We're going to build a gait trainer for stroke patients: a lower-limb exoskeleton on a wheeled lifting frame that walks the patient over the clinic floor while one therapist steers from behind. Rehabilitation clinics will buy it, about 60 a year. Patients weigh up to 100 kg, stand 1.50 to 1.90 m tall and measure 330 to 390 mm across the hips. The therapist should fit the machine to each of them without tools.

It has to do steps of 0.5 m at up to 0.25 m/s, and cope with a foot that drags and can't push off. The legs must give way when a patient goes into spasm, and tell us how hard the patient is working. We want to take up to 450 N off the feet, and to hold the whole 100 kg if the knees buckle. Patients must be able to sit down at ordinary chair height without leaving the machine, and be back up within 45 s. If the power fails, one person must be able to let them down. Raising and lowering mustn't trap fingers.

Rolled straight ahead, it should be no wider than 1.0 m and no longer than 1.25 m. Keep the frame and screen under 1.6 m so the therapist can see over them, and the whole machine under 120 kg. It runs from a battery for 2 hours at an average of 160 W, and the supply stays below 60 V. The operator's panel computer is already chosen: 8 inch, VESA 100 with M4 threads. We have a normal equipment maker's workshop for metal, plastics, sewing and electronics assembly, and suppliers for castings, mouldings, heat treatment, plating and most other things.

**Design reasoning**

**1. Loads that follow from the brief**

- A buckling patient hangs 1,000 N from the hips. Carriage and legs add about 590 N.
- A planted sole pushed sideways slips at an estimated 356 N. On the longest leg, 1,068 mm from hip to floor, that is 380 N m at the hip.
- With 590 N taken off, 391 N stays on the feet. At the sole's tip, 215 mm ahead of the ankle, it makes 84 N m.
- A limp 16 kg leg held level asks 16 × 9.81 × 0.4 = 63 N m of the hip, and the machine's own leg about as much again. At 27° forward, the furthest in a stride, that is about 57 N m.

**2. A portal behind the patient**

An overhead gantry must clear a 1.90 m head, so it breaks the 1.6 m limit. I put a low portal behind the patient and hold the pelvis on two forward arms. The base is open in front, with its one cross member behind the heels.

That cross member stands 475 mm behind the hips. A free push-off (hip −15°, knee 30°) would strike it, so the controller bars such poses and pushes off with the thigh nearly upright. The heel then passes 39 mm ahead of it at middle leg lengths and about 18 mm at the longest.

**3. Lifting, and taking weight off**

- *Lift.* A Tr20x4 screw locks itself; a ball screw would run back under the patient. At 200 rpm it moves 13.3 mm/s.
- *Relief.* The pelvis rises and falls about 14 mm at each step, every two seconds or so, which the screw can't follow. A counterweight for 590 N would weigh 60 kg. So the carriage floats on a coil spring standing on the lift nut: 13.1 N/mm × 45 mm = 590 N. Lift height sets the share taken off. After 45 mm the carriage rests solidly on the nut.
- *Guides.* Round shafts with self-aligning bearings tolerate a bolted tube portal; profile rails would need machined faces. The overhang makes 1,000 × 0.54 + 590 × 0.4 = 776 N m. Over bearings 136 mm apart on two shafts, that is 2.85 kN each, against 4 kN. At the end of travel the hollow 25 mm shafts see about 226 MPa.
- *Uprights.* 60 × 40 × 2 tube in S355 sees about 100 MPa at the lower bar's bolt holes.

**4. Three driven joints with springs**

A sprung ankle could hold the toes up but not supply the 84 N m push-off, so hip, knee and ankle are all driven by one module.

- A flat motor drives a 24:16 belt and a 100:1 strain wave gear, 150:1 in all. At 65% efficiency the hip gives 0.63 × 150 × 0.65 = 61 N m and the others 41 N m. Peaks are 100 N m; the gear allows 110.
- A motor in line with the gear would reach 76 mm from the cover's seam; beside it, the stack ends at 59 mm.
- A rigid gear with a force sensor would measure but not yield. A flat 42CrMo4 spring of 5,600 N m/rad sits between gear and limb. It twists 1° at 100 N m, and encoders on both sides turn that twist into torque.
- A crossed-roller ring (280 N m) takes weight and side moments past the spring. The knee sees 380 × 578 / 1,068 = 206 N m, so one ring does. The hip sees 380 N m, so it has two.
- Spring lugs meet hardened dowels 1.5° outside each range: hip −20 to 100°, knee 0 to 100°, ankle ±20°.

**5. Fitting the patient**

- Thigh (370 to 490 mm) and shank (370 to 440 mm) telescope on 40 × 10 bars in extruded sleeves. A knob clamps each bar and pins it every 5 mm.
- At its sleeve's mouth the thigh bar takes 356 N × 0.838 m = 298 N m, which would take 7075 past its yield beside the limit slot, so it is tempered 42CrMo4. The shank bar takes at most 356 N × 0.454 m = 162 N m, at the edge of its link, and stays 7075.
- A left-and-right screw with a handwheel moves both hip arms, 6 mm a turn. Between pads the pelvis has 294 to 434 mm.
- Each leg swings out only 1.5°. At the widest setting more would bring the longest leg onto the castor pad.

**6. Hanging and sitting**

A vest that carried the weight would ride up under the arms. A padded loop round each thigh hangs from its hip bracket by a 15 kN adjuster; the back board and shoulder straps only steady the trunk. A round seat folds down from the cross member to 462 mm above the floor.

**7. Power, stop and cables**

- The battery holds 50.4 V × 10 Ah = 504 Wh, and 57.4 V when charged.
- Each contact of the stop button holds one of two relays in series. Either one cuts all seven drives and lets the lift's brake fall in.
- Power and CAN share one cable: from the left upright to a splitter on the back board, then to each hip. From there one cable bows across to the knee cover and one to the ankle cover. Tether, leg, screen and stop connectors can't be interchanged.

**How it is made, at 60 a year**

- No moulds. Covers, caps and armrest bodies are sintered in PA12 and painted.
- Base, portal and arms: sawn tube and laser-cut plate, welded and powder-coated.
- Case, troughs and cuff bands: laser-cut 5052, bent or rolled.
- Housings, hubs and end blocks: milled aluminium. The 360 housings a year are identical.
- Sleeves: one 6063 extrusion, because a 40 × 10 slot 174 mm deep is hard to mill.
- Torque springs: laser-cut, drilled, milled, hardened and ground.
- Arm cheeks and their sleeves are reamed in one pass and stay together.
- Straps are cut, sewn and riveted; pads are cut foam.
- Bought: castors, lift screw and motor, guides, gears, motors, bearings, encoders, buckles, battery.

**Order of assembly and service**

1. Weld and coat the base; add front rails and castors.
2. Bolt on uprights and lower bar; add lift screw, float, shafts and top bar.
3. Fit case, seat, handle, screen and stop button.
4. Add carriage, width slides, arms and back board.
5. Press each torque spring onto its loose gear over an anvil post, so no bearing takes the force. Then build the drives.
6. Join the drives by their bars; fit inner covers, feet, wiring and outer covers.
7. Add the thigh and shin cuffs and hang the legs; fit harness and armrests; zero the encoders.

For service, four screws free a drive's outer cover and expose belt and board; the hip's must come off before the knee's, and the thigh cuff hides three of the knee's screws, so it comes off too. The case has its own lid.

**Check against the brief**

- 100 kg if the knees buckle: met at rest, where the lift carries 1,590 N of its rated 2,400 N. A sudden buckle can drop the carriage up to 45 mm onto the nut; that blow is to be tested. Coming on suddenly, the patient's load at least doubles, which puts (2 × 540 + 236) / 0.136 / 2 = 4.8 kN on each 4 kN guide bearing: **missed** there. A hydraulic damper must brake the float's fall yet let a step's 14 to 18 mm pass; it and the bearings have to be sized for the float's 45 mm, and the screw guards, which leave only 14 mm behind the lift nut, must make room for it.
- 450 N off the feet: met on average over a step. At its low point the spring takes off 590 N. As the pelvis rises 14 mm it gives back 13.1 × 14 = 183 N, so the mean is 13.1 × (45 − 7) = 498 N, or 13.1 × (45 − 9) = 472 N on the longest legs, which rise about 18 mm; a 40 mm float would reach only about 430 N. The spring's rate and life at that stroke, and the weight of carriage and legs, are to be measured.
- Height 1.50 to 1.90 m: **missed at the tall end**. A 1.90 m patient's shank is about 465 mm; mine stops at 440 mm, about 1.79 m tall. There the two covers overlap by only 6 mm. The shank must slide out to 465 mm and still close to 370 mm; its knob, which would miss the bar beyond 440 mm, its covers, the heel's room at the cross member and the lift's top have to be worked out anew.
- Hips 330 to 390 mm: met, 294 to 434 mm.
- Fitting without tools: met. Two studs glued into the shin shell take wing nuts; with plain screws, moving the shell sideways would need a key.
- 0.5 m steps: met, about 0.6 m at middle leg lengths and 370 × 1.25 + 82 = 545 mm at the shortest.
- 0.25 m/s: met on speed; the ankle needs 18° in 0.25 s, 72°/s, of 130°/s. Hip peaks are estimated at 98 N m of 100, to be tested.
- Dragging foot: with 590 N taken off, push-off needs 84 N m of the ankle's 100; to be tested. With less relief, a heavy patient must help to push off. For one who can't, the controller raises the lift until the insoles show less than 100 / 0.215 = 465 N at push-off; a patient of 100 kg then has at least 981 − 465 = 516 N taken off.
- Yielding to a spasm: not shown. The spring gives only 1° at 100 N m; beyond that the controller must drive the joint along with the patient, which has to be worked out and tested.
- Measuring effort: built in; accuracy to be tested.
- Sitting: met, 462 mm. Standing up: the full 540 mm takes 41 s and sinking the 45 mm float 3 s more, 44 s of the 45. A top raised by the shank's missing 25 mm makes it (540 + 25 + 45) / 13.3 = 46 s: **missed** then, so the lift motor must turn faster; to be timed with the lift's new top.
- Lowering without power: a cranked key, up to 540 / 4 = 135 turns at an estimated 16 N; to be tested.
- Fingers: the screw guards leave a 6 mm slot and the buffers keep 25 mm open between carriage and bars. But the bearings close fully on the buffers: **missed** there. Each buffer needs a folding sleeve round it; to be tested with a test finger.
- Width: met, 884 mm with castors trailing. Swung sideways, their pedals reach about 1,030 mm.
- Length: met, 1,112 mm, or about 1,150 mm with the grips slid fully forward. At heel strike the longest leg's toe makes it 1,236 mm.
- Frame and screen height: met, 1,423 mm; at the top of the lift the back board rises to 1,535 mm.
- Mass under 120 kg: my budget was 95 kg, but the pieces add up to about 109 kg. Damper, stronger bearings and longer shank must fit into the 11 kg left; to be weighed.
- 2 hours: met, 504 / 160 = 3.1 h. Below 60 V: met by the battery, 57.4 V; the power board must clamp what braking drives feed back, which is still to be worked out.
- VESA 100: met, four M4 screws at 100 × 100 mm.
- Steering from behind: a handle 1,055 mm up and four swivel castors; the push needed with a 100 kg patient is to be tested.

Other trade-offs: the hip can't hold a limp leg out level. The hips' double bearing stacks scatter by about 0.1 mm, so some pairs will need fitting by hand. The relay footprint must be checked against its data sheet.

**Open points**

None of the changes called for above is in the model that follows.

- Holding up its release: the unbraked fall, the short shank, the lift's speed, the open buffers, the clamp on the braking drives' voltage and the control that yields to a spasm.

design.py (build123d, millimetres) builds the pieces and their assembly, and ends with product, the parts list, where each made piece names the folder of its shop programs. Its other words: bodies: what moves as one, the first standing still; joins: how the copies of a body hold; joints: a tree, each at 0 in the pose drawn; stops: copies that meet at the end of a range; couples: gears, screws, belts and cables; rolls: how it runs on the floor; springs: their two ends; order: each copy with the way it comes from, and how far; show: about six seconds of the product at work; along: threaded on before the wire is fixed; carries: the load of its use; yearly: how many are made in a year; spec: the ratings, loads, sizes and flows of such a product; drives: what moves each axis; tools: tool points with their payload; harnesses: wires and cables with their ends, holds and runs, cut to length; tolerances: datums, sizes and fits that matter, by piece. Part 1 of 5:

FILE: design.py
"""Gait-training exoskeleton on a wheeled lifting frame.

The patient faces -x and has the left side at -y. Hip, knee and ankle of each leg are driven by a motor, a belt and
a strain wave gear, through a spring that yields to the patient and whose twist gives the torque. The pelvis is lifted
by a screw and set to width by a handwheel.
"""

import math
from collections import defaultdict, namedtuple
from functools import cache

from build123d import *


X, Y, Z = Vector(1, 0, 0), Vector(0, 1, 0), Vector(0, 0, 1)
SIDES = {"left": -1, "right": 1}
Tube = namedtuple("Tube", "w h wall r")  # hollow section; w lies on the axis after the tube's own
Band = namedtuple("Band", "corners radius t width")  # bent strip: its centre line in XY, its width along z


def grid(a, b, centre=(0, 0)):
    """Holes a by b apart; a pair if one of the two is 0."""
    return sorted({(centre[0] + i * a / 2, centre[1] + j * b / 2) for i in (-1, 1) for j in (-1, 1)})


def polar(r, angle):
    return r * math.cos(math.radians(angle)), r * math.sin(math.radians(angle))


def bolt_circle(d, count, first=0):
    return [polar(d / 2, first + 360 * k / count) for k in range(count)]


def doubled_back(buckle, along, out, tail):
    """The corners by which webbing, that lies along from a buckle's middle, goes round the buckle's bar and ends in a tail."""
    turn = Vector(buckle) + along * (BUCKLE_BAR - WEB_TURN)
    return turn, turn + out * 2 * WEB_TURN, turn + out * 2 * WEB_TURN + along * tail


def round_bar(edge, along, out, r):
    """The two corners by which webbing, that lies along from a bar's edge, turns round it: first on the side that out points to."""
    return [Vector(edge) - along * r + out * r * side for side in (1, -1)]


# ---- Threads and edges
EDGE_BREAK = 0.3  # cut metal edges that a hand or a strap meets are chamfered by this much, or tumbled
PITCH = {2.5: 0.45, 3: 0.5, 4: 0.7, 5: 0.8, 6: 1, 8: 1.25, 10: 1.5, 16: 2}
COUNTERBORE = {4: 8, 5: 10, 6: 11, 8: 15}
CLEARANCE = {2.5: 2.9, 3: 3.4, 4: 4.5, 5: 5.5, 6: 6.6, 8: 9, 10: 11}
PRESS_HOLE, SLIP_HOLE = {5: 4.97, 6: 5.97, 8: 7.97, 10: 9.96}, {5: 5.1, 6: 6.1, 8: 8.1}  # reamed for dowels
RivetNut = namedtuple("RivetNut", "hole head length")  # countersunk, as set in a wall of RIVET_GRIP
RIVET_NUTS, RIVET_GRIP, RIVET_THREAD_START, CLINCH_HOLE = {4: RivetNut(6.1, 8, 10), 6: RivetNut(9.1, 11, 12)}, 2, 4, 5.4

# ---- Base
RAIL, RAIL_Y, RAIL_Z = Tube(40, 70, 2, 4), 405, 175
BASE_UNDER, BASE_TOP = RAIL_Z - RAIL.h / 2, RAIL_Z + RAIL.h / 2
SEAM_X, FRONT_RAIL_L, REAR_RAIL_L, NOSE_L, END_CAP_L = 440, 708, 290, 36, 16
RAIL_COLLAR_T, RAIL_COLLAR_LIP = 3, 2
SPIGOT, SPIGOT_L, SPIGOT_SCREWS = Tube(30, 60, 2, 4), 200, (30, 80)
NUT_STRIP, FISH_PLATE = (18, 8), (32, 3)
CROSS, CROSS_X = Tube(70, 120, 2, 4), 615
CROSS_L = 2 * RAIL_Y - RAIL.w
GUSSET_R, GUSSET_T, GUSSET_H = 90, 3, 58
GUSSET_WEB = Band([(-GUSSET_R - 15, -1), (-1, -1), (-1, -GUSSET_R - 15)], GUSSET_R, 2, GUSSET_H - 2 * GUSSET_T)
CASTOR_X, CASTOR_TRAIL, WHEEL_D = (-200, 680), 35, 100
CASTOR_PLATE, CASTOR_HOLES = (96, 76, 10), grid(75, 52)
CASTOR_H = BASE_UNDER - CASTOR_PLATE[2]
POST_FOOT, POST_FOOT_HOLES = (100, 110, 8), grid(74, 84)
BOLT_SLEEVE_D = 14

# ---- Portal
UPRIGHT, PORTAL_X, UPRIGHT_Y = Tube(40, 60, RIVET_GRIP, 5), 620, 275
UPRIGHT_Z, PORTAL_TOP = BASE_TOP + POST_FOOT[2], 1380
PORTAL_FRONT, PORTAL_REAR = PORTAL_X - UPRIGHT.w / 2, PORTAL_X + UPRIGHT.w / 2
CROSS_BAR, CROSS_BAR_Z = Tube(50, 40, RIVET_GRIP, 5), (525, 1355)
CROSS_BAR_L = 2 * UPRIGHT_Y - UPRIGHT.h - 2
BAR_PLATE_T, BAR_PLATE_HOLES = 6, [*grid(32, 24), (0, 0)]
WINDOW_LOW, WINDOW_HIGH = CROSS_BAR_Z[0] + CROSS_BAR.w / 2, CROSS_BAR_Z[1] - CROSS_BAR.w / 2
CABLE_HOLE_D, CABLE_HOLE_Z = 20, (620, 1130)
SHAFT_D, SHAFT_X, SHAFT_Y = 25, PORTAL_X, 213
SHAFT_BORE, SHAFT_PLUG_L = 15.6, 25
SHAFT_L = CROSS_BAR_Z[1] - CROSS_BAR_Z[0] + CROSS_BAR.w - 2 * CROSS_BAR.wall
BUFFER_D, BUFFER_H = 36, 25  # they leave room for a finger between carriage and bar
BEARING_BLOCK_X, BEARING_BLOCK_W, BEARING_BLOCK_H = (-20, 32), 60, 25
BEARING_BLOCK_HOLES, LIFT_BEARING = grid(0, 46), (15, 32, 13)
LIFT_BEARING_SEAT = LIFT_BEARING[1] - 0.02
GUARD_W, GUARD_SLOT, GUARD_T, GUARD_L = 57, 6, 2, 760  # no finger passes the slot between the two guards (ISO 13857)
GUARD_LEG = (BEARING_BLOCK_W - GUARD_SLOT) / 2 + GUARD_T
GUARD_X = sum(BEARING_BLOCK_X) / 2
GUARD_SCREWS = grid(34, 0, (GUARD_X, 18))
LIFT_LEAD, LIFT_MOTOR_HOLES = 4, grid(0, 90)
RELEASE_AT, RELEASE_D, RELEASE_L, RELEASE_GRIP = Vector(40, -118, -30), 8, 120, 10  # the brake's release shaft, on the lift motor
KEY_AF, KEY_PATH, KEY_CLIP_Y, KEY_SEAT = 8, [(0, 0), (125, 0), (125, 80), (210, 80)], (148, 192), (12, 250, -12)  # the lowering key
HEIGHT_SCALE, HEIGHT_SCALE_Z, TICK_W = (14, 560, 1), 1040, 0.4
HANDLE_D, HANDLE_Z, HANDLE_REACH, TUBE_BEND, TUBE_WALL = 25, 1055, 150, 60, 1.5
HANDLE_FLANGE, HANDLE_HOLES = (46, 84, 5), grid(0, 62)
HANDLE_PATH = [(0, -UPRIGHT_Y), (HANDLE_REACH, -UPRIGHT_Y), (HANDLE_REACH, UPRIGHT_Y), (0, UPRIGHT_Y)]
SCREEN, SCREEN_TILT, SCREEN_FOOT_Z = (200, 170, 24), 15, 1200
SCREEN_FOOT_HOLES, VESA_HOLES = grid(30, 0), grid(100, 100)  # VESA 100, M4
SCREEN_KNEE, SCREEN_RISE = Vector(64, 50), Vector(*polar(1, 90 + SCREEN_TILT))
SCREEN_BRACKET = Band([(1.5, -15), (1.5, SCREEN_KNEE.Y), SCREEN_KNEE, SCREEN_KNEE + SCREEN_RISE * 132], 5.5, 3, 120)
SCREEN_SEAT = Plane(SCREEN_KNEE + SCREEN_RISE * 72, x_dir=SCREEN_RISE, z_dir=SCREEN_RISE.cross(Z)).offset(SCREEN_BRACKET.t / 2)

# ---- Case, measured from the portal's front and the case's floor
CASE_D, CASE_W, CASE_H, CASE_Z, CASE_T = 135, 326, 138, 360, 2
CASE_FRONT = Band([(-1, 185), (-1, -1), (CASE_D - 3, -1), (CASE_D - 3, 22)], 3, CASE_T, CASE_W - 10)
CASE_WALL = Band([(1, 22 - CASE_W / 2), (1, 1 - CASE_W / 2), (CASE_D - 1, 1 - CASE_W / 2),
                  (CASE_D - 1, CASE_W / 2 - 1), (1, CASE_W / 2 - 1), (1, CASE_W / 2 - 22)], 3, CASE_T, CASE_H - 2)
CASE_LID = Band([(41, CASE_H + 3), (CASE_D + 1, CASE_H + 3), (CASE_D + 1, CASE_H - 18)], 3, CASE_T, CASE_W)
CASE_BAR_SCREWS, CASE_SIDE_SCREWS = grid(220, 0, (0, CROSS_BAR_Z[0] - CASE_Z)), grid(300, 92, (0, 76))
CASE_FLOOR_SCREWS, CASE_LID_SCREWS = grid(240, 0, (0, 13)), grid(240, 0, (0, CASE_H - 10))
CASE_SOCKETS = {"tether": (-125, 50), "screen": (-125, 90), "stop": (-15, 90)}
SWITCH_AT, JACK_AT = (-70, 95), (-15, 50)
BATTERY, BATTERY_AT, BATTERY_HOLES = (84, 112, 134), (83, 84), grid(50, 90)
POWER_BOARD, POWER_BOARD_AT, POWER_BOARD_HOLES = (112, 96), (62, -90), grid(102, 86)
LIFT_BOARD_AT, STANDOFF_H, BOARD_T = (70, -8), 8, 1.6

# ---- Rest seat, measured from its hinge. Folded down, it lies under the hips, 460 above the floor.
SEAT_HINGE, SEAT_D, SEAT_RISE, SEAT_BOARD_T, CUSHION_T = Vector(320, 0, 280), 260, 218, 5, 32
SEAT_ARM, SEAT_ARM_X, SEAT_ARM_Z, SEAT_SCREWS = 20, (-68, 145), (-50, 302), grid(0, 130, (0, SEAT_RISE))
SEAT_POST, SEAT_POST_X, SEAT_POST_H = Tube(80, 25, 2.5, 5), 607, 137
POST_FEET = [(PORTAL_X, -UPRIGHT_Y), (PORTAL_X, UPRIGHT_Y), (SEAT_POST_X, 0)]
SEAT_PIN, SEAT_CHEEK_T = (55, -55), 4

# ---- Carriage, measured from the middle of its plate's front face
CARRIAGE = Vector(581, 0, 1095)
CARRIAGE_T, CARRIAGE_W, CARRIAGE_H = 12, 610, 190
LIFT_RANGE = [WINDOW_LOW + BUFFER_H + CARRIAGE_H / 2 - CARRIAGE.Z, WINDOW_HIGH - BUFFER_H - CARRIAGE_H / 2 - CARRIAGE.Z]
BUSHING_L, BUSHING_HOLES = 54, grid(45, 32)
BUSHING_AT = grid(2 * SHAFT_Y, CARRIAGE_H - BUSHING_L)
NUT_BRACKET_Z, NUT_BRACKET_H, NUT_BRACKET_SCREWS = -92, 44, grid(18, 28, (0, 22))
NUT_FLANGE, NUT_NECK_T, NUT_POCKET_DEPTH = (9, 32), 4, 7
# The carriage floats on a spring that stands on the lift nut. At 13.1 N/mm it bears carriage and legs as drawn, and 590 N of the patient
# at the end of its travel, where the guide meets the nut and takes the rest. The lift's height sets the share in between.
NUT_SEAT_H, NUT_PLATE, NUT_D, NUT_H = 29, (37, 54, 8), 27, 30
FLOAT, FLOAT_WIRE, FLOAT_D, FLOAT_COILS, FLOAT_FREE, FLOAT_FITTED = 45, 5, 38, 13.5, 179, 134
TIE_ROD_D, TIE_RODS, SPRING_GUIDE_T, SPRING_SEAT_T, SPRING_SEAT_BORE = 8, [(-13, -21), (13, 21)], 2, 6, 25
TIE_ROD_L, TIE_HEAD_ROOM = NUT_PLATE[2] + FLOAT_FITTED + SPRING_GUIDE_T, 10
GUIDE_Z, GUIDE_Y, GUIDE_L, GUIDE_H = 65, 176, 146, 30
GUIDE_HOLES, GUIDE_BLOCK_L, GUIDE_BLOCK_HOLES = [(-60, 0), (0, 0), (60, 0)], 76, grid(36, 32)  # size 20 profile rail
WIDTH_SCREW, WIDTH_LEAD, WIDTH_RANGE = (-15, -10), 3, (-50, 20)
WIDTH_NUT_HOLES = grid(16, 0, (0, -30))  # below the hip arm
ARM_Y, SLIDER = 190, (12, 80, 184)
END_BLOCK_T, END_BLOCK_Y, END_BLOCK_TOP = 42, ARM_Y + SLIDER[1] / 2 + WIDTH_RANGE[1], 86
END_BLOCK_SCREWS = [(296, z) for z in (-60, -36, 16, 40)]
PINCH_SCREWS, PINCH_SLIT = grid(20, 0, (-END_BLOCK_T / 2, 73)), 2
HANDWHEEL_D, HANDWHEEL_Y = 100, -310
ARM, ARM_Z, ARM_L, ARM_NOSE_T = Tube(40, 60, RIVET_GRIP, 5), 10, 295, 32
ARM_ROOT = CARRIAGE - X * (GUIDE_H + SLIDER[0]) + Z * ARM_Z
ARM_CHEEK, ARM_BOLTS = (75, 10, 66), [(-56, 18), (-56, 0), (-56, -18), (-24, -14)]
ARM_CHEEK_SCREWS, CHEEK_SCREW_HOLE = [(0, 26), (0, 2), (0, -27)], 5.8  # the holes let the cheeks follow the arm's width
FIT_BOLT_D, FIT_BOLT_L, FIT_BOLT_THREAD = 8, 60, 11  # ISO 7379
ARM_CLIP, ARM_SLEEVE_D, ARM_SLEEVE_WALL = (-269, 0), 12, 2.5
ARMREST_BAR, ARMREST_BAR_D, ARMREST_BAR_WALL, ARMREST_BAR_L = (270, 53), 30, 2, 648
ARMREST_X, ARMREST_L, ARMREST_TOP = 30, 170, 22
GRIP_OFFSET, GRIP_D, GRIP_LEAN, GRIP_H = (48, -45), 25, 22, 205
GRIP_CORNER = Vector(-235, 0)
GRIP_TIP = GRIP_CORNER + Vector(*polar(GRIP_H, 90 + GRIP_LEAN))
GRIP_PATH, LEVER_X = [(60, 0), GRIP_CORNER, GRIP_TIP], (-70, 0)
ARMREST_SIDES, LEVER_Z = (-22, GRIP_OFFSET[0] + GRIP_D / 2 + 11), -27.5
LEVER_STEM, LEVER_WASHER, CLAMP_PLATE, CLAMP_SLIT, CLAMP_PLAY = 95, (8.4, 24, 2), (88, 16, 8), 2, 0.1
SLIDE_KEY, BAR_KEY_X, GRIP_KEY_X = (70, 5, 4), 48, 0  # keys keep armrest and grip from turning
TROUGH = Band([(-60, 44), (-46, 1.5), (46, 1.5), (60, 44)], 40, 3, 190)
TROUGH_AT, TROUGH_PAD_T, TROUGH_SCREWS = (40, 26), 10, grid(0, 60)

# ---- Pelvis and harness
PIVOT = Vector(ARM_ROOT.X - ARM_L - ARM_NOSE_T, 0, ARM_ROOT.Z + 8)
PIVOT_D, PIVOT_L, BUSH_FLANGE, ABDUCTION, ABDUCTION_PIN = 25, 65, 1.5, 1.5, 28  # the longest leg stops short of the castor pad
HIP_BLOCK_X, HIP_BLOCK_Z, HIP_BLOCK_SCREWS = (-63.2, -BUSH_FLANGE), (-43, 22), [(-54, -30), (-36, -30), (-18, -30)]
HIP_BLOCK_DOWELS, ABDUCTION_PIN_D = [(-55, -18), (-13, -18)], 10
PIVOT_SEAT_D, PIVOT_JOURNAL_D, PIVOT_SEAT_L = PIVOT_D + 0.03, PIVOT_D - 0.02, 29
PIVOT_GROOVE_X, PIVOT_GROOVE_W, PIVOT_GROOVE_D = 18, 6, 21
HIP, LEG_Y = Vector(80, 0, 972), 244
BACK_FLANGE = (8, 2 * (ARM_Y + WIDTH_RANGE[0]) - GUIDE_BLOCK_L, 86)
BACK_ARM, BACK_ARM_Z, BACK_FLANGE_HOLES = Tube(40, 60, 1.5, 3), 50, grid(80, 60)
BACK_MOUNT, BACK_MOUNT_HOLES = (6, 80, 120), grid(56, 96)
BACK_X, BACK_T, BACK_W, BACK_Z, BACK_PAD_T = 197, 6, 230, (1000, 1420), 15
BACK_TOP_W, BACK_FLARE = 264, (1310, 1360)
BACK_WINDOWS = [((-92, -48), (1025, 1125)), ((48, 92), (1025, 1125)), ((-85, -15), (1265, 1360)), ((15, 85), (1265, 1360))]  # they air the pad
BACK_ARM_L = CARRIAGE.X - BACK_FLANGE[0] - BACK_MOUNT[0] - BACK_X
SPLITTER_Z, SPLITTER_HOLES, SPLITTER_PORT_Y = 1375, grid(96, 0), 26
WAIST_Z, WAIST_FRONT, WAIST_Y = 1165, -268, 178
WEB_BAR, WEB_SLOT = 20, 5  # each strap ends in a sewn eye round the bar between its slot and the board's edge
WAIST_SLOT_Y, SHOULDER_SLOT_Z = BACK_W / 2 - WEB_BAR, BACK_Z[1] - WEB_BAR
BUCKLE_BAR, WEB_TURN, WEB_T = 31, 3.5, 1.5  # a buckle's bars from its middle; the webbing's radius round them, and its thickness
EYE_R, SEAM = (BACK_T + WEB_T) / 2, WEB_T + 0.1  # the webbing's radius in an eye, and from layer to layer where it is sewn
WAIST_EYE = [(-70, WAIST_Y - SEAM), (WEB_T / 2 - SEAM, WAIST_Y - SEAM), (WEB_T / 2 - SEAM, BACK_W / 2 + 12), (-BACK_T - WEB_T / 2, BACK_W / 2 + 3),
             *round_bar((-BACK_T / 2, WAIST_SLOT_Y), Y, -X, EYE_R)]
WAIST_BELT = Band([*WAIST_EYE, (WEB_T / 2, WAIST_Y), (WAIST_FRONT, WAIST_Y), *doubled_back((WAIST_FRONT, 0), Y, -X, 75)],
                  (46 - SEAM, 6, 6, EYE_R, EYE_R, 46, 95, WEB_TURN, WEB_TURN), WEB_T, 38)
SHOULDER_Y, SHOULDER_BUCKLE = 90, (WAIST_FRONT + WEB_T, 1255)
CHEST_LOW, CHEST_HIGH = Vector(WAIST_FRONT + WEB_T, 1330), Vector(-165, 1545)
SHOULDER_EYE = [(-92, CHEST_HIGH.Y - SEAM), (WEB_T / 2 - SEAM, CHEST_HIGH.Y - SEAM), (WEB_T / 2 - SEAM, BACK_Z[1] + 20), (-BACK_T - WEB_T / 2, BACK_Z[1] + 4),
                *round_bar((-BACK_T / 2, SHOULDER_SLOT_Z), Y, -X, EYE_R)]
SHOULDER_STRAP = Band([*SHOULDER_EYE, (WEB_T / 2, CHEST_HIGH.Y), CHEST_HIGH, CHEST_LOW, *doubled_back(SHOULDER_BUCKLE, Y, -X, 60)],
                      (85 - SEAM, 10, 10, EYE_R, EYE_R, 85, 100, 150, WEB_TURN, WEB_TURN), WEB_T, 50)
SHOULDER_PAD, SHOULDER_PAD_Z = (8, 70), 1448
SHOULDER_TAB = Band([(CHEST_LOW.X, WAIST_Z - 19), *doubled_back(SHOULDER_BUCKLE, -Y, -X, 40)], WEB_TURN, WEB_T, 50)
CHEST_STRAP = Band([(SHOULDER_Y + SHOULDER_STRAP.width / 2, 0), *doubled_back((0, 0), X, Y, 70)], WEB_TURN, WEB_T, 25)
HIP_PAD_T, BACKING_T = 10, 3
ANCHOR_AT, ANCHOR_PLATE, ANCHOR_BAR, WASHER = (-91, 14), (42, 60, 3), (13, 8.5), (6.4, 18, 1.6)  # the bar's place on the plate, and its diameter
ANCHOR_SCREWS, BACKING_SCREWS = grid(0, 24, (-10, 0)), [(-52, -22), (-135, 30)]
PELVIS_Y, PELVIS_FRONT = ARM_Y + ARM.w / 2 - BACKING_T - 1.5, -112
PELVIC_STRAP = Band([(-46, PELVIS_Y), (PELVIS_FRONT, PELVIS_Y), (PELVIS_FRONT, -50)], 40, 3, 50)  # two of them overlap in a cam buckle
# The patient's weight hangs in a loop round each thigh, 640 in girth as drawn, on a riser of seat-belt webbing. In a riser x runs down, y outward.
# Its foot is sewn round the loop. Its head runs through a self-locking buckle on the hip bracket, where the tail draws the loop up by 120 or lets it down by 40.
LOOP_SLANT, LOOP_L, LOOP_W, RISER_KNEE = 20, 220, 152, Vector(130, 198)
LOOP_FRONT, RISER_LAP = -LOOP_L / 2 - 3.1, Vector(*polar(1, LOOP_SLANT))
LEG_LOOP = Band([(-LOOP_L / 2, LOOP_W / 2 + 28), (-LOOP_L / 2, 0), (LOOP_L / 2, 0), (LOOP_L / 2, LOOP_W), (LOOP_FRONT, LOOP_W), (LOOP_FRONT, 10)],
                (44, 70, 70, 44), 3, 50)
RISER_Y, RISER_TURNS = ARM_Y + ARM.w / 2 - BACKING_T - WEB_T / 2, ((ANCHOR_BAR[1] + WEB_T) / 2, (LEG_LOOP.t + WEB_T) / 2)
LOOP_TOP = RISER_KNEE + RISER_LAP.cross(Z) * RISER_TURNS[1]
RISER = Band([(10, RISER_Y - 2 * RISER_TURNS[0]), *round_bar((ANCHOR_AT[0] + ANCHOR_BAR[0], RISER_Y - RISER_TURNS[0]), X, -Y, RISER_TURNS[0]), (75, RISER_Y), RISER_KNEE,
              *round_bar(LOOP_TOP + RISER_LAP * LEG_LOOP.width, -RISER_LAP, Z.cross(RISER_LAP), RISER_TURNS[1]), LOOP_TOP * 2 - RISER_KNEE],
             (RISER_TURNS[0], RISER_TURNS[0], 12, 12, RISER_TURNS[1], RISER_TURNS[1]), WEB_T, 50)

# ---- Legs. In a drive, x runs along the link, z outward from the cover seam.
THIGH, THIGH_RANGE, SHANK, SHANK_RANGE, ANKLE_H = 425, (370, 490), 415, (370, 440), 138
POSE = {"left": {"hip": 1, "knee": 13, "ankle": 12}, "right": {"hip": 18, "knee": 23, "ankle": 2}}
SQUAT = (44, 64, 20)  # hip, knee and ankle on the way down to the seat
RANGES, OVERRUN = {"hip": (-20, 100), "knee": (0, 100), "ankle": (-20, 20)}, 1.5
GEAR_D, GEAR_L, GEAR_RATIO, GEAR_HOLES, GEAR_OUTPUT_HOLES = 85, 36, 100, bolt_circle(76, 8, 22.5), bolt_circle(30, 8)
BELT_PITCH, BELT_W, GEAR_TEETH, MOTOR_TEETH = 5, 9, 24, 16
MOTOR_X, TENSION, MOTORS = 84.8, 3, {"Hip motor": (68, 35), "Motor": (60, 32)}
MOTOR_HOLES, PULLEY_Z = grid(28, 28), (48, 59)
HOUSING_R, HOUSING_W, FLOOR_Z, BOSS_Z = 46, 86, 41, 47
MOTOR_BAY, MOTOR_BAY_W, SIDE_WINDOW, SHELF_X, SHELF_Z = (48, 124), 70, (74, 96), (114, 184), 5
INPUT_BEARING = (10, 19, 5)
STUB_D, STUB_FLAT, JOURNAL_D, COLLAR_D = 8.01, 3.5, INPUT_BEARING[0] - 0.02, 12.5
SHAFT_STEPS = (GEAR_L - 14, GEAR_L - 1, GEAR_L + 2 * INPUT_BEARING[2])
DRIVE_BOARD, DRIVE_BOARD_X, DRIVE_BOARD_Z, DRIVE_BOARD_HOLES = (60, 80), 154, 9, grid(50, 72)
LIGHT_HOLES = grid(0, 62)
LIGHT_BOARD = [(38, -40), (38, -24), (-12, -24), (-24, -12), (-24, 12), (-12, 24), (38, 24), (38, 40), (-20, 40), (-41, 18), (-41, -18), (-20, -40)]
SPRING_Z, ENCODER_Z, LINK_Z = (-13, -1), (-16, -13), (-34, -24)
SPRING_BORE, SPRING_SLOT_W, SPRING_GAP, LUG_R, LUG_ARC = 14, 2.5, 0.5, 50.5, 16
SPRING_ARCS = [[(20.5, 0), (23.5, -62), (20.5, -124)], [(34, 0), (34, -46), (32.5, -92)], [(33, 0), (28.5, 81), (29, 162)]]  # radius and angle
DRIVE_PINS, DRIVE_PIN_D, DRIVE_PIN_L = bolt_circle(32, 4, 22.5), 3, 12  # they key the spring to the gear without play, and shear at 240 N m
SPRING_ARMS_D = (38, 71)  # between these the spring's faces are free
OUTPUT_BEARING, BEARING_SHOULDERS = (50, 66, 8), (54, 61)  # crossed-roller ring CRBS 508 V
BEARING_Z, HUB_Z = (LINK_Z[1], LINK_Z[1] + OUTPUT_BEARING[2]), (LINK_Z[1], SPRING_Z[0])
SPINDLE_SEAT_D, SPINDLE_PILOT, SPINDLE_RECESS, BEARING_CAP_T = OUTPUT_BEARING[0] - 0.02, (SPRING_BORE - 0.04, 4), (20, 8), 4
HIP_BEARING_Z, HIP_CAP_PILOT, HIP_CAP_RECESS = (LINK_Z[1] - OUTPUT_BEARING[2], LINK_Z[1]), (SPINDLE_RECESS[0] - 0.03, 4), 41  # a hip's second ring
HUB_R, LINK_HEAD_R, RIM_R, RIM_DOWEL_D = 43.5, 45, 39, 5
RIM_HOLES, RIM_DOWELS = bolt_circle(2 * RIM_R, 8, 22.5), [polar(RIM_R, -45), polar(RIM_R, 45)]  # the dowels clock stops and link
STOP_R, STOP_ANGLE, STOP_D, STOP_DEPTH, DOWEL_D = 49, 52, 8, 16, 6
STOP_PINS = [polar(STOP_R, STOP_ANGLE), polar(STOP_R, -STOP_ANGLE)]
ENCODER_HOLES, ENCODER_LEAD = [(44, 27), (41, 33)], (52.5, 26)
BAR_W, BAR_Z, BAR_END, BAR_NOTCH_R = 40, (-13, -3), 329, 46
SLEEVE_W, SLEEVE_H, SLEEVE_FLANGE, SLEEVE_PLAY = 56, 16, 4.5, 0.3
LONG_SLEEVE, SHORT_SLEEVE, LONG_PIN_X, SHORT_PIN_X = (56, 230), (56, 138), 222, 95
SLEEVE_HOLES, SET_SCREW_X, COVER_SCREW_Y = grid(48, 78, (85, 0)) + grid(32, 78, (85, 0)), (80, 124), 24
KNOB_X, KNOB_D = {"hip": 166, "ankle": 116}, 36
KNOB_PIN, LENGTH_STEP = (3, 3), 5  # the knob's pin enters a row of holes in the bar
SHANK_PAD, SHANK_PAD_HOLES, SHANK_LINK_L = (67, 124), [(75, 0), *grid(14, 24, (110, 0))], 125
SHANK_COVER_SCREWS = grid(0, 24, (132, 0))
KNEE_RELIEF = (95, 15)  # behind the knee the covers' gap is under 8 before this step and over 25 beyond it, at every angle

# Covers: rows of (x, half width, outer face), the inner face, and where posts, fixing screws and sockets stand
Cover = namedtuple("Cover", "rows low posts fixings sockets")
COVERS = {
    "hip": Cover([(0, 62, 67), (60, 62, 67), (140, 61, 67), (220, 59, 66.5), (285, 58, 66.5)], -22.5, (62, 154), (62, 150), (12, 38, 132)),
    "knee": Cover([(0, 54, 63), (70, 54, 63), (140, 53.5, 63), (210, 53, 62)], -19, (52, 104), (70, 104), (84,)),
    "shank": Cover([(60, 43, 61), (90, 48, 62.5), (130, 49.8, 63), (190, 50, 63), (246, 50, 63)], -19, (105, 131), (), ()),
    "ankle": Cover([(0, 56, 67), (70, 56, 67), (135, 55, 66.5), (200, 54, 66.5)], -22.5, (52, 104), (62, 104), (84,)),
}
WALL, SHOULDER_R, EDGE_R, POST_D, POST_INSET = 2.5, 23, 7, 9, 5.5
SOCKET_Z, TAB_W, TAB_H, GROMMET_Z = 14, 26, 36, 30
SHIELD, LIGHT_RING_W, LIGHT_RING_T = [(-24, -38), (-37, 0), (-24, 38), (20, 27), (52, 0), (20, -27)], 9, 2
STRIP_Z, STRIP_X, STRIP_ARC, STRIP_HOLE = (21, 35), 22, 55, (9, 5)
KNEE_CAP_D, KNEE_CAP_T = 54, 1.5
SHANK_CLIP_X, SHANK_SEAM_X = 135, 122
RIM_BUMP_D, RIM_BUMP_AT = 11, (23, 9)  # on a cover's front: so far from its rim, and from its seam

# Cuffs, in the plane across the link: x forward, y inward
CUFF_X, CUFF_SPACER, CUFF_T = 70, (64, 10, 26), 5
CUFF_CLEAR, CUFF_R, CUFF_STRAP_T, CUFF_W, TAPE_T = (150, 132), 47, 4, 42, 2  # thigh cuff and shin cuff are on one line
CUFF_BACK_Z, CUFF_RIVETS = (24, 62), [(-12.5, 0), (0, 0), (12.5, 0)]  # behind the thigh the band runs above the strap, clear of a bent knee's calf
RIVET_D, RIVET_HOLE, RIVET_HEAD = 4, 4.1, (12, 1)  # of the straps
SHIN_X, SHIN_ARM_W, SHIN_ARM_T, SHIN_ARM_REACH, SHIN_ARM_SCREWS = 108, 36, 8, 65, grid(16, 0)
SHIN_Y, SHIN_FRONT, SHIN_R, SHIN_L, SHIN_T, SHIN_PAD_T = 104, 68, 54, 150, 4, 8
# The crank moves the shin bar on two pins, which sets the pad's face 46 to 66 ahead of the line from knee to ankle.
SHIN_RANGE, SHIN_PINS, SHIN_PIN_D, SHIN_PIN_DEPTH = (-10, 10), grid(0, 20, (31, 0)), 8, 22
SHIN_LUG_T, SHIN_EAR_T, LOCK_NUT_H, CRANK_STEM = 4.4, 10, 7, 50
SHIN_EAR_X = SHIN_ARM_REACH + LOCK_NUT_H - SHIN_RANGE[0]
SHIN_SCREWS, SHIN_SETTINGS, SHIN_BAR_T = grid(0, 24, (SHIN_Y, 0)), [(0, 0), (8, 0), (16, 0)], 10  # further holes set the shell inward
SHIN_END, CALF_SLOT_X, CALF_STRAP_Z, CALF_BACK, CALF_R, CALF_T, CALF_W = -14, -4, (-33, 33), -71, 42, 2, 38

# Feet, measured from the ankle axis over the middle of the sole
FOOT_Y, FOOT_W, FOOT_X = 151, 106, (-215, 78)
SOLE_T, MIDSOLE_T, FOOT_PLATE_T, INSOLE_T = 5, 25, 5, 5  # the ankle axis is 94 over the insole, as a shod patient's is
FOOT_TOP = SOLE_T + MIDSOLE_T + FOOT_PLATE_T - ANKLE_H
BEAM_W, BEAM_T, BEAM_Y = 64, 20, (-37, LEG_Y + LINK_Z[0] - FOOT_Y)
BEAM_SCREWS, BEAM_BOLTS, BEAM_DOWELS = grid(50, 56), grid(20, 0, (0, -BEAM_T / 2)), grid(48, 0, (0, -BEAM_T / 2))
HEEL_CUP_H, HEEL_CUP_FRONT, HEEL_SCREWS = 70, -62, grid(90, 44)
STRAP_Y = FOOT_W / 2 + 1.5
TOE_TOP, TOE_LAP = 64, 3 + TAPE_T
TOE_STRAP = Band([(15, -1.5), (STRAP_Y, -1.5), (STRAP_Y, TOE_TOP), (-12, TOE_TOP)], (4.5, 42), 3, 75)
TOE_FLAP = Band([(-15, -1.5), (-STRAP_Y, -1.5), (-STRAP_Y, TOE_TOP - TOE_LAP), (STRAP_Y - TOE_LAP, TOE_TOP - TOE_LAP), (STRAP_Y - TOE_LAP, 14)],
                (4.5, 42, 42 - TOE_LAP), 3, 75)
INSTEP_TOP, INSTEP_R, INSTEP_RIVETS = 92, 44, grid(0, 24, (13, 0))
INSTEP_STRAP = Band([(STRAP_Y, 0), (STRAP_Y, INSTEP_TOP), (-8, INSTEP_TOP)], INSTEP_R, 3, 50)
INSTEP_FLAP = Band([(-STRAP_Y, 0), (-STRAP_Y, INSTEP_TOP + TOE_LAP), (STRAP_Y + TOE_LAP, INSTEP_TOP + TOE_LAP), (STRAP_Y + TOE_LAP, 34)],
                   (INSTEP_R, INSTEP_R + TOE_LAP), 3, 50)
TOE_STRAP_X, INSTEP_AT, INSTEP_LEAN = -122, (-12, 0, 20), 40
INSTEP = Plane(INSTEP_AT, x_dir=Y, z_dir=X.rotate(Axis.Y, -INSTEP_LEAN))

# ---- Cables
LEG_CABLE_D, TETHER_D, FOOT_LEAD_D, GLAND_D = 7, 9.5, 3.5, 14
GLAND_SEAT = Plane((-13, 0, 12), z_dir=Z.rotate(Axis.Y, -50))
PLUG_L, PLUG_ELBOW, CLIP_AT = 38, (24, 20), (11, 5)
KNEE_PLUG_TURN = 60  # outward from the thigh's line, so the knee cable hangs in one bow at every thigh length
CONNECTORS = {"leg": ("M12 power 4", 12), "tether": ("M17 6", 17), "screen": ("M12 4", 12), "stop": ("M12 8", 12)}  # none mates with another


# ======== Features ========

def on_x(x, spots):
    return [Vector(x, y, z) for y, z in spots]


def on_y(y, spots):
    return [Vector(x, y, z) for x, z in spots]


def on_z(z, spots):
    return [Vector(x, y, z) for x, y in spots]


def repeated(spots, centres):
    return [(a + u, b + v) for u, v in centres for a, b in spots]


def about(size):
    return -size / 2, size / 2


def block(x, y, z, mode=Mode.ADD):
    """A box between two x, two y and two z."""
    with Locations([(sum(x) / 2, sum(y) / 2, sum(z) / 2)]):
        Box(abs(x[1] - x[0]), abs(y[1] - y[0]), abs(z[1] - z[0]), mode=mode)


def rod(points, way, d, length, mode=Mode.ADD):
    with Locations([Plane(p, z_dir=way) for p in points]):
        Cylinder(d / 2, length, align=(Align.CENTER, Align.CENTER, Align.MIN), mode=mode)


def disc(d, z, mode=Mode.ADD):
    rod([(0, 0, z[0])], Z, d, z[1] - z[0], mode)


def drill(points, way, d, depth):
    rod(points, way, d, depth, Mode.SUBTRACT)


def clear(points, way, size, depth):
    drill(points, way, CLEARANCE[size], depth)


def tap(points, way, size, depth, blind=False):
    """A thread at its major diameter; a blind one is drilled three pitches deeper."""
    drill(points, way, size, depth)
    if blind:
        drill(points, way, size - PITCH[size], depth + 3 * PITCH[size])


def counterbore(points, way, size, depth):
    clear(points, way, size, depth)
    drill(points, way, COUNTERBORE[size], size + 0.5)


def bevel(points, way, mouth, throat, mode=Mode.SUBTRACT):
    with Locations([Plane(p, z_dir=way) for p in points]):
        Cone(mouth / 2, throat / 2, (mouth - throat) / 2, align=(Align.CENTER, Align.CENTER, Align.MIN), mode=mode)


def countersink(points, way, size, depth):
    clear(points, way, size, depth)
    bevel(points, way, 2.24 * size, size)


def rivet_nut_seats(points, way, size):
    hole, head, _ = RIVET_NUTS[size]
    drill(points, way, hole, RIVET_GRIP)
    bevel(points, way, head, hole - 1)


def prism(sketch, span, plane=Plane.XY, mode=Mode.ADD):
    """The sketch extruded between two heights over the plane."""
    return extrude(plane.offset(span[0]) * sketch, span[1] - span[0], dir=plane.z_dir, mode=mode)


def outline(corners, r=0):
    with BuildSketch() as sketch:
        Polygon(*corners, align=None)
        if r:
            fillet(sketch.vertices(), r)
    return sketch.sketch


def rounded(a, b, r):
    """A rectangle between two a and two b, with round corners."""
    return outline([(a[0], b[0]), (a[1], b[0]), (a[1], b[1]), (a[0], b[1])], r)


def slots(centres, travel, d, angle=0):
    with BuildSketch() as sketch:
        with Locations(centres):
            SlotCenterToCenter(travel, d, rotation=angle)
    return sketch.sketch


def lever(r0, r1, length):
    """Two circles, length apart along x, and their tangents."""
    angle = math.degrees(math.acos((r0 - r1) / length))
    (x0, y0), (x1, y1) = polar(r0, angle), polar(r1, angle)
    with BuildSketch() as sketch:
        with BuildLine():
            ThreePointArc((x0, y0), (-r0, 0), (x0, -y0))
            Line((x0, -y0), (length + x1, -y1))
            ThreePointArc((length + x1, -y1), (length + r1, 0), (length + x1, y1))
            Line((length + x1, y1), (x0, y0))
        make_face()
    return sketch.sketch


def hexagon(across_flats):
    return outline(bolt_circle(across_flats / math.cos(math.pi / 6), 6))


def flatted(d, flat):
    """A shaft's section with one flat, that far from its axis."""
    with BuildSketch() as sketch:
        Circle(d / 2)
        with Locations((flat + d / 2, 0)):
            Rectangle(d, d, mode=Mode.SUBTRACT)
    return sketch.sketch


def hollow_section(tube, span, plane):
    prism(rounded(about(tube.w), about(tube.h), tube.r), span, plane)
    prism(tube_bore(tube), span, plane, Mode.SUBTRACT)


def tube_bore(tube, inset=0):
    wall = tube.wall + inset
    return rounded(about(tube.w - 2 * wall), about(tube.h - 2 * wall), max(tube.r - wall, 1))


def course(corners, radius):
    """A centre line through corners, bent at one radius or at one for each corner."""
    points = [Vector(c) for c in corners]
    radii = radius if isinstance(radius, tuple) else (radius,) * len(points)
    edges, here = [], points[0]
    for before, corner, after, r in zip(points, points[1:], points[2:], radii):
        come, go = (corner - before).normalized(), (after - corner).normalized()
        half = math.radians(come.get_angle(go)) / 2
        start, end = corner - come * r * math.tan(half), corner + go * r * math.tan(half)
        if (start - here).length > 0.001:
            edges.append(Edge.make_line(here, start))
        edges.append(Edge.make_tangent_arc(start, come, end))
        here = end
    return Wire([*edges, Edge.make_line(here, points[-1])])


def bent_strip(band):
    start, heading = Vector(band.corners[0]), Vector(band.corners[1]) - Vector(band.corners[0])
    section = Face.make_rect(band.width, band.t, Plane(start, x_dir=Z, z_dir=heading))
    return sweep(section, course(band.corners, band.radius))


def round_strip_ends(part, band, r):
    tips = [Vector(band.corners[k]) + Z * z for k in (0, -1) for z in about(band.width)]
    fillet([e for e in part.edges() if any((e.center() - tip).length < 0.01 for tip in tips)], r)


def break_edges(part, t):
    """Chamfers the cut edges on both faces of a sheet, or of a tube's wall, that is t thick."""
    normals = defaultdict(list)
    for face in part.faces():
        for edge in face.edges():
            normals[edge].append(face.normal_at(edge @ 0.5))
    chamfer([edge for edge, (a, b) in normals.items() if a.get_angle(b) > 45 and abs(edge.length - t) > 0.01], EDGE_BREAK)


def lining(band, t, width, side=1):
    """The band that lies against this one, on its left (1) or right (-1)."""
    points, gap = [Vector(c) for c in band.corners], (band.t + t) / 2
    normals = [Z.cross(b - a).normalized() * side for a, b in zip(points, points[1:])]
    shifts = [(m + n) / (1 + m.dot(n)) for m, n in zip([normals[0], *normals], [*normals, normals[-1]])]
    radius = tuple(r - gap for r in band.radius) if isinstance(band.radius, tuple) else band.radius - gap
    return Band([p + shift * gap for p, shift in zip(points, shifts)], radius, t, width)


def bent_tube(corners, d, bore):
    start = Plane(corners[0], z_dir=Vector(corners[1]) - Vector(corners[0]))
    sweep(Face(Wire.make_circle(d / 2, start), [Wire.make_circle(bore / 2, start)]), course(corners, TUBE_BEND))


def strap(band, corner=0):
    with BuildPart() as part:
        bent_strip(band)
        if corner:
            round_strip_ends(part, band, corner)
    return part.part


def other_hand(piece, plane=Plane.XZ):
    with BuildPart() as part:
        mirror(piece, plane)
    return part.part


def circles(part, d, axis=Axis.Z):
    """The round edges of that diameter, in order along the axis."""
    return part.edges().filter_by(GeomType.CIRCLE).filter_by(lambda e: abs(e.radius - d / 2) < 0.001).sort_by(axis)


# ======== Base ========

def make_cross_member():
    feet = [(x - CROSS_X, y) for x, y in POST_FEET]
    with BuildPart() as part:
        hollow_section(CROSS, about(CROSS_L), Plane.ZX)
        break_edges(part, CROSS.wall)
        clear(on_z(CROSS.w / 2, repeated(POST_FOOT_HOLES, feet)), -Z, 10, CROSS.wall)
        drill(on_z(-CROSS.w / 2, repeated(POST_FOOT_HOLES, feet)), Z, BOLT_SLEEVE_D + 0.25, CROSS.wall)
    return part.part


def make_bolt_sleeve():
    """Keeps a foot's bolt from crushing the cross member."""
    return ring(BOLT_SLEEVE_D - 2 * TUBE_WALL, BOLT_SLEEVE_D, (-1, CROSS.w - CROSS.wall))


def base_rail(span, way):
    with BuildPart() as part:
        hollow_section(RAIL, span, Plane.YZ)
        clear(on_z(-RAIL.h / 2, [(way * x, 0) for x in SPIGOT_SCREWS]), Z, 8, RAIL.wall)
    return part.part


def make_front_rail():
    return base_rail((-FRONT_RAIL_L, -RAIL_COLLAR_T), -1)


def make_rear_rail():
    return base_rail((0, REAR_RAIL_L), 1)


def make_rail_spigot():
    with BuildPart() as part:
        hollow_section(SPIGOT, about(SPIGOT_L), Plane.YZ)
        clear(on_z(-SPIGOT.h / 2, spigot_screws()), Z, 8, SPIGOT.wall)
    return part.part


def spigot_screws():
    return [(way * x, 0) for x in SPIGOT_SCREWS for way in (-1, 1)]


def make_nut_strip():
    with BuildPart() as part:
        block(about(SPIGOT_L), about(NUT_STRIP[0]), (0, NUT_STRIP[1]))
        tap(on_z(0, spigot_screws()), Z, 8, NUT_STRIP[1])
    return part.part


def make_fish_plate():
    """The rails' bottom walls are clamped between it and the spigot, whatever the size of their bores."""
    width, t = FISH_PLATE
    with BuildPart() as part:
        prism(rounded(about(SPIGOT_L), about(width), 6), (-t, 0))
        clear(on_z(0, spigot_screws()), -Z, 8, t)
    return part.part


def make_rail_collar():
    """Ends the rear rail; the front rail's top wall butts on it."""
    with BuildPart() as part:
        prism(rounded(about(RAIL.w + 2 * RAIL_COLLAR_LIP), (-RAIL.h / 2, RAIL.h / 2 + RAIL_COLLAR_LIP), 3), (-RAIL_COLLAR_T, 0), Plane.YZ)
        prism(rounded(about(SPIGOT.w + 2), (-RAIL.h, SPIGOT.h / 2 - 1), 2), (-RAIL_COLLAR_T, 0), Plane.YZ, Mode.SUBTRACT)
    return part.part


def make_gusset():
    leg, land = GUSSET_R + 15, 4
    with BuildPart() as part:
        block((-leg, 0), (-leg, 0), about(GUSSET_T))
        prism(rounded((-3 * leg, -land), (-3 * leg, -land), GUSSET_R), about(GUSSET_T), mode=Mode.SUBTRACT)
    return part.part


def make_gusset_web():
    return strap(GUSSET_WEB)


def make_castor_pad():
    length, width, t = CASTOR_PLATE
    with BuildPart() as part:
        prism(rounded(about(length), about(width), 8), (0, t))
        prism(rounded(about(56), about(26), 8), (0, t), mode=Mode.SUBTRACT)
        tap(on_z(0, CASTOR_HOLES), Z, 8, t)
    return part.part


def rail_plug(length):
    """The hollow spigot by which a cap sits in a rail."""
    prism(tube_bore(RAIL, 0.3), (0, 18), Plane.YZ)
    prism(tube_bore(RAIL, 3), (-length, 18), Plane.YZ, Mode.SUBTRACT)


def make_rail_nose():
    with BuildPart() as part:
        block((-NOSE_L, 0), about(RAIL.w), about(RAIL.h))
        fillet(part.edges().filter_by(Axis.Y).group_by(Axis.X)[0].sort_by(Axis.Z)[-1], NOSE_L - 3)
        fillet([e for e in part.edges() if e.center().X < -0.1 and (abs(e.center().Y) > 1 or e.center().Z < 1 - RAIL.h / 2)], RAIL.r)
        rail_plug(10)
    return part.part


def make_rail_end_cap():
    with BuildPart() as part:
        prism(rounded(about(RAIL.w), about(RAIL.h), RAIL.r), (-END_CAP_L, 0), Plane.YZ)
        fillet(part.edges().group_by(Axis.X)[0], 3)
        rail_plug(END_CAP_L - 3)
    return part.part


def make_post_foot():
    length, width, t = POST_FOOT
    with BuildPart() as part:
        prism(rounded(about(length), about(width), 10), (0, t))
        clear(on_z(0, POST_FOOT_HOLES), Z, 10, t)
    return part.part


# ======== Portal and lift ========

def upright_nuts():
    """The rivet nuts in an upright's front and rear face, and the way that each face looks."""
    front = repeated(BAR_PLATE_HOLES, [(0, z) for z in CROSS_BAR_Z])
    rear = repeated(HANDLE_HOLES, [(0, HANDLE_Z)]) + repeated(SCREEN_FOOT_HOLES, [(0, SCREEN_FOOT_Z)])
    return (on_x(-UPRIGHT.w / 2, front), -X), (on_x(UPRIGHT.w / 2, rear), X)


def make_upright():
    """Its origin is on the floor. Both uprights have all holes: the screen goes on one, the stop button on the other."""
    half = UPRIGHT.w / 2
    with BuildPart() as part:
        hollow_section(UPRIGHT, (UPRIGHT_Z, PORTAL_TOP), Plane.XY)
        for points, out in upright_nuts():
            rivet_nut_seats(points, -out, 6)
        drill(on_x(half, [(0, z) for z in CABLE_HOLE_Z]), -X, CABLE_HOLE_D, UPRIGHT.wall)
    return part.part


def upright_plug():
    prism(tube_bore(UPRIGHT, 0.3), (-7, 0))
    prism(tube_bore(UPRIGHT, 3), (-7, 0), mode=Mode.SUBTRACT)


def make_upright_cap():
    with BuildPart() as part:
        prism(rounded(about(UPRIGHT.w), about(UPRIGHT.h), UPRIGHT.r), (0, 4))
        fillet(part.edges().group_by(Axis.Z)[-1], 2)
        upright_plug()
    return part.part


def make_tether_cap():
    with BuildPart() as part:
        add(make_upright_cap())
        with BuildPart():
            rod([GLAND_SEAT.origin], -GLAND_SEAT.z_dir, 20, 32)
            split(bisect_by=Plane.XY.offset(1))
        drill([GLAND_SEAT.origin], -GLAND_SEAT.z_dir, GLAND_D + 0.1, 28)
    return part.part


def key_clip_nuts():
    return on_x(CROSS_BAR.h / 2, [(-y, 0) for y in KEY_CLIP_Y])


def make_cross_bar():
    """The face toward the carriage is +z; the top bar is the same piece upside down."""
    half, shafts = CROSS_BAR.w / 2, grid(0, 2 * SHAFT_Y, (SHAFT_X - PORTAL_X, 0))
    with BuildPart() as part:
        hollow_section(CROSS_BAR, about(CROSS_BAR_L), Plane.ZX)
        break_edges(part, CROSS_BAR.wall)
        drill(on_z(half, shafts), -Z, SHAFT_D + 0.2, CROSS_BAR.wall)
        clear(on_z(-half, shafts), Z, 8, CROSS_BAR.wall)
        clear(on_x(-CROSS_BAR.h / 2, grid(2 * SHAFT_Y, 0)), X, 6, CROSS_BAR.wall)
        drill([(0, 0, half)], -Z, 18, CROSS_BAR.w)
        clear(on_z(-half, LIFT_MOTOR_HOLES), Z, 6, CROSS_BAR.wall)
        drill(on_z(half, LIFT_MOTOR_HOLES), -Z, 12, CROSS_BAR.wall)
        rivet_nut_seats(on_z(half, BEARING_BLOCK_HOLES), -Z, 6)
        rivet_nut_seats(on_x(-CROSS_BAR.h / 2, [(y, 0) for y, _ in CASE_BAR_SCREWS]), X, 4)
        rivet_nut_seats(key_clip_nuts(), -X, 4)
    return part.part


def make_bar_plate():
    with BuildPart() as part:
        prism(rounded((-UPRIGHT.h - 25, UPRIGHT.h / 2), about(CROSS_BAR.w), 4), (-BAR_PLATE_T, 0), Plane.YZ)
        clear(on_x(0, BAR_PLATE_HOLES), -X, 6, BAR_PLATE_T)
        tap([(0, SHAFT_Y - UPRIGHT_Y, 0)], -X, 6, BAR_PLATE_T)  # its set screw takes up the guide shaft's play
    return part.part

def make_bearing_block():
    seat, width = LIFT_BEARING_SEAT, LIFT_BEARING[2]
    with BuildPart() as part:
        prism(rounded(BEARING_BLOCK_X, about(BEARING_BLOCK_W), 2), (0, BEARING_BLOCK_H))
        disc(seat, (BEARING_BLOCK_H - width, BEARING_BLOCK_H), Mode.SUBTRACT)
        disc(26, (0, BEARING_BLOCK_H), Mode.SUBTRACT)
        chamfer(circles(part, seat)[-1], 0.4)
        counterbore(on_z(BEARING_BLOCK_H, BEARING_BLOCK_HOLES), -Z, 6, BEARING_BLOCK_H)
        for side in (-1, 1):
            tap(on_y(side * BEARING_BLOCK_W / 2, GUARD_SCREWS), Y * -side, 4, 8, blind=True)
    return part.part


def make_screw_guard():
    rise = (WINDOW_HIGH - WINDOW_LOW) / 2
    with BuildPart() as part:
        block(about(GUARD_W), (0, GUARD_LEG), about(GUARD_L))
        block(about(GUARD_W - 2 * GUARD_T), (GUARD_T, GUARD_LEG), about(GUARD_L), Mode.SUBTRACT)
        clear(on_y(0, [(x - GUARD_X, end * (rise - z)) for x, z in GUARD_SCREWS for end in (-1, 1)]), Y, 4, GUARD_T)
    return part.part


def make_nut_bracket():
    """Hangs under the lift nut on the two tie rods; its neck passes between the guards to a flange in the carriage plate's pocket."""
    front, (t, width) = CARRIAGE.X + CARRIAGE_T - NUT_POCKET_DEPTH - PORTAL_X, NUT_FLANGE
    with BuildPart() as part:
        with BuildSketch() as plan:
            RectangleRounded(NUT_PLATE[0] - 1, NUT_PLATE[1], 4)
            with Locations((front, 0)):
                Rectangle(t, width, align=(Align.MIN, Align.CENTER))
                Rectangle(-front, NUT_NECK_T, align=(Align.MIN, Align.CENTER))
            fillet(plan.vertices().filter_by(lambda v: abs(v.Y) < NUT_NECK_T and v.X > front + 1), 3.3)
        extrude(amount=NUT_BRACKET_H)
        block(about(FLOAT_D + 3), about(2 * width), (NUT_SEAT_H, NUT_BRACKET_H), Mode.SUBTRACT)
        disc(NUT_D + 2, (0, NUT_SEAT_H), Mode.SUBTRACT)
        for _, y in TIE_RODS:
            block(about(NUT_PLATE[0]), (y - math.copysign(4.75, y), 2 * y), (0, TIE_HEAD_ROOM), Mode.SUBTRACT)
        clear(on_z(0, TIE_RODS), Z, 5, NUT_SEAT_H)
        tap(on_x(front, NUT_BRACKET_SCREWS), X, 6, t)
    return part.part


def make_tie_rod():
    """Carries the nut bracket, and keeps the lift nut from turning."""
    with BuildPart() as part:
        disc(TIE_ROD_D, (0, TIE_ROD_L))
        tap([(0, 0, 0)], Z, 5, 12, blind=True)
        tap([(0, 0, TIE_ROD_L)], -Z, 5, 12, blind=True)
    return part.part


def make_float_spring():
    return ring(FLOAT_D - 2 * FLOAT_WIRE, FLOAT_D, (0, FLOAT_FITTED))


def make_spring_guide():
    """Keeps the float spring straight; its end is the float's lower stop."""
    with BuildPart() as part:
        disc(NUT_D, (NUT_H + FLOAT - TIE_ROD_L, 0))
        chamfer(circles(part, NUT_D)[0], 0.6)
        disc(FLOAT_D - 1, (-SPRING_GUIDE_T, 0))
        disc(SPRING_SEAT_BORE - 0.3, (0, SPRING_SEAT_T - 1))
        disc(21, about(2 * TIE_ROD_L), Mode.SUBTRACT)
    return part.part


def make_spring_seat():
    with BuildPart() as part:
        prism(rounded(about(NUT_PLATE[0]), about(NUT_PLATE[1]), 4), (0, SPRING_SEAT_T))
        disc(SPRING_SEAT_BORE, (0, SPRING_SEAT_T), Mode.SUBTRACT)
        clear(on_z(0, TIE_RODS), Z, 5, SPRING_SEAT_T)
    return part.part


def make_height_scale():
    width, length, t = HEIGHT_SCALE
    with BuildPart() as part:
        prism(rounded(about(width), about(length), 2), (0, t))
        chamfer(part.edges().group_by(Axis.Z)[-1], EDGE_BREAK)
        for (x0, y), (x1, _) in height_ticks():
            prism(outline([(y - TICK_W / 2, t), (y, t - TICK_W / 2), (y + TICK_W / 2, t)]), (x0, x1), Plane.YZ, Mode.SUBTRACT)
    return part.part


def height_ticks():
    return [((-5, y), (1 if y % 50 else 5, y)) for y in range(-270, 271, 10)]


def make_push_handle():
    with BuildPart() as part:
        bent_tube(HANDLE_PATH, HANDLE_D, HANDLE_D - 2 * TUBE_WALL)
    return part.part


def make_handle_flange():
    width, height, t = HANDLE_FLANGE
    with BuildPart() as part:
        prism(rounded(about(width), about(height), 10), (0, t), Plane.YZ)
        clear(on_x(0, [*HANDLE_HOLES, (0, 0)]), X, 6, t)  # the middle hole vents the tube
    return part.part


def make_screen_bracket():
    with BuildPart() as part:
        bent_strip(SCREEN_BRACKET)
        for side in (-1, 1):
            block((-1, SCREEN_KNEE.X - 18), (-20, SCREEN_KNEE.Y + 5), (side * 27, side * 61), Mode.SUBTRACT)
        fillet(part.edges().filter_by(lambda e: abs(e.length - SCREEN_BRACKET.t) < 0.01).group_by(Axis.Y)[-1], 8)
        clear(on_x(0, [(0, y) for y, _ in SCREEN_FOOT_HOLES]), X, 6, SCREEN_BRACKET.t)
        clear([SCREEN_SEAT.from_local_coords(p) for p in VESA_HOLES], -SCREEN_SEAT.z_dir, 4, SCREEN_BRACKET.t)
    return part.part


def make_case_front():
    """Front and floor of the case. Its y is up, its z the patient's left."""
    floor = lambda spots: on_y(0, [(x, -y) for x, y in spots])
    with BuildPart() as part:
        bent_strip(CASE_FRONT)
        for side in (-1, 1):
            block((CASE_D - 10, CASE_D), (-CASE_T, 30), (side * 135, side * CASE_W / 2), Mode.SUBTRACT)  # the wall's flanges pass here
        break_edges(part, CASE_T)
        clear(on_x(0, [(z, y) for y, z in CASE_BAR_SCREWS + CASE_SIDE_SCREWS]), -X, 4, CASE_T)
        drill(on_x(CASE_D - CASE_T, [(z, y) for y, z in CASE_FLOOR_SCREWS]), -X, CLINCH_HOLE, CASE_T)
        clear(floor(repeated(BATTERY_HOLES, [BATTERY_AT])), -Y, 4, CASE_T)
        drill(floor(case_standoffs()), -Y, 4.2, CASE_T)
    return part.part


def case_standoffs():
    return repeated(POWER_BOARD_HOLES, [POWER_BOARD_AT]) + repeated([(y, x) for x, y in DRIVE_BOARD_HOLES], [LIFT_BOARD_AT])


def make_case_wall():
    wall = lambda x, spots: on_x(x, repeated(spots, [(0, CASE_WALL.width / 2 - CASE_H)]))
    with BuildPart() as part:
        bent_strip(CASE_WALL)
        break_edges(part, CASE_T)
        drill(wall(0, CASE_SIDE_SCREWS), X, CLINCH_HOLE, CASE_T)
        drill(wall(CASE_D, CASE_LID_SCREWS), -X, CLINCH_HOLE, CASE_T)
        clear(wall(CASE_D, CASE_FLOOR_SCREWS), -X, 4, CASE_T)
        for kind, spot in CASE_SOCKETS.items():
            drill(wall(CASE_D, [spot]), -X, CONNECTORS[kind][1] + 0.3, CASE_T)
        drill(wall(CASE_D, [JACK_AT]), -X, 8.3, CASE_T)
        drill(wall(CASE_D, [(RELEASE_AT.Y, CROSS_BAR_Z[0] - CROSS_BAR.w / 2 + RELEASE_AT.Z - CASE_Z)]), -X, RELEASE_D + 2.5, CASE_T)
        with Locations(wall(CASE_D, [SWITCH_AT])):
            Box(2 * CASE_T, 19.2, 12.9, mode=Mode.SUBTRACT)
    return part.part


def make_case_lid():
    with BuildPart() as part:
        bent_strip(CASE_LID)
        break_edges(part, CASE_T)
        clear(on_x(CASE_D, [(z, y) for y, z in CASE_LID_SCREWS]), X, 4, CASE_T)
    return part.part


# ======== Rest seat ========

def make_seat_post():
    with BuildPart() as part:
        hollow_section(SEAT_POST, (0, SEAT_POST_H), Plane.XY)
    return part.part


def make_seat_cheek():
    rear = SEAT_POST_X - SEAT_HINGE.X + 6
    with BuildPart() as part:
        prism(outline([(-18, -18), (40, -73), (75, -73), (rear, -2), (rear, 66), (rear - 50, 66), (-18, 16)], 8), about(SEAT_CHEEK_T), Plane.XZ)
        prism(slots([(135, 0)], 130, 42, 15), about(SEAT_CHEEK_T), Plane.XZ, Mode.SUBTRACT)
        break_edges(part, SEAT_CHEEK_T)
        drill([(0, -SEAT_CHEEK_T / 2, 0)], Y, 10.5, SEAT_CHEEK_T)
        drill(on_y(-SEAT_CHEEK_T / 2, [SEAT_PIN]), Y, PRESS_HOLE[10], SEAT_CHEEK_T)
    return part.part
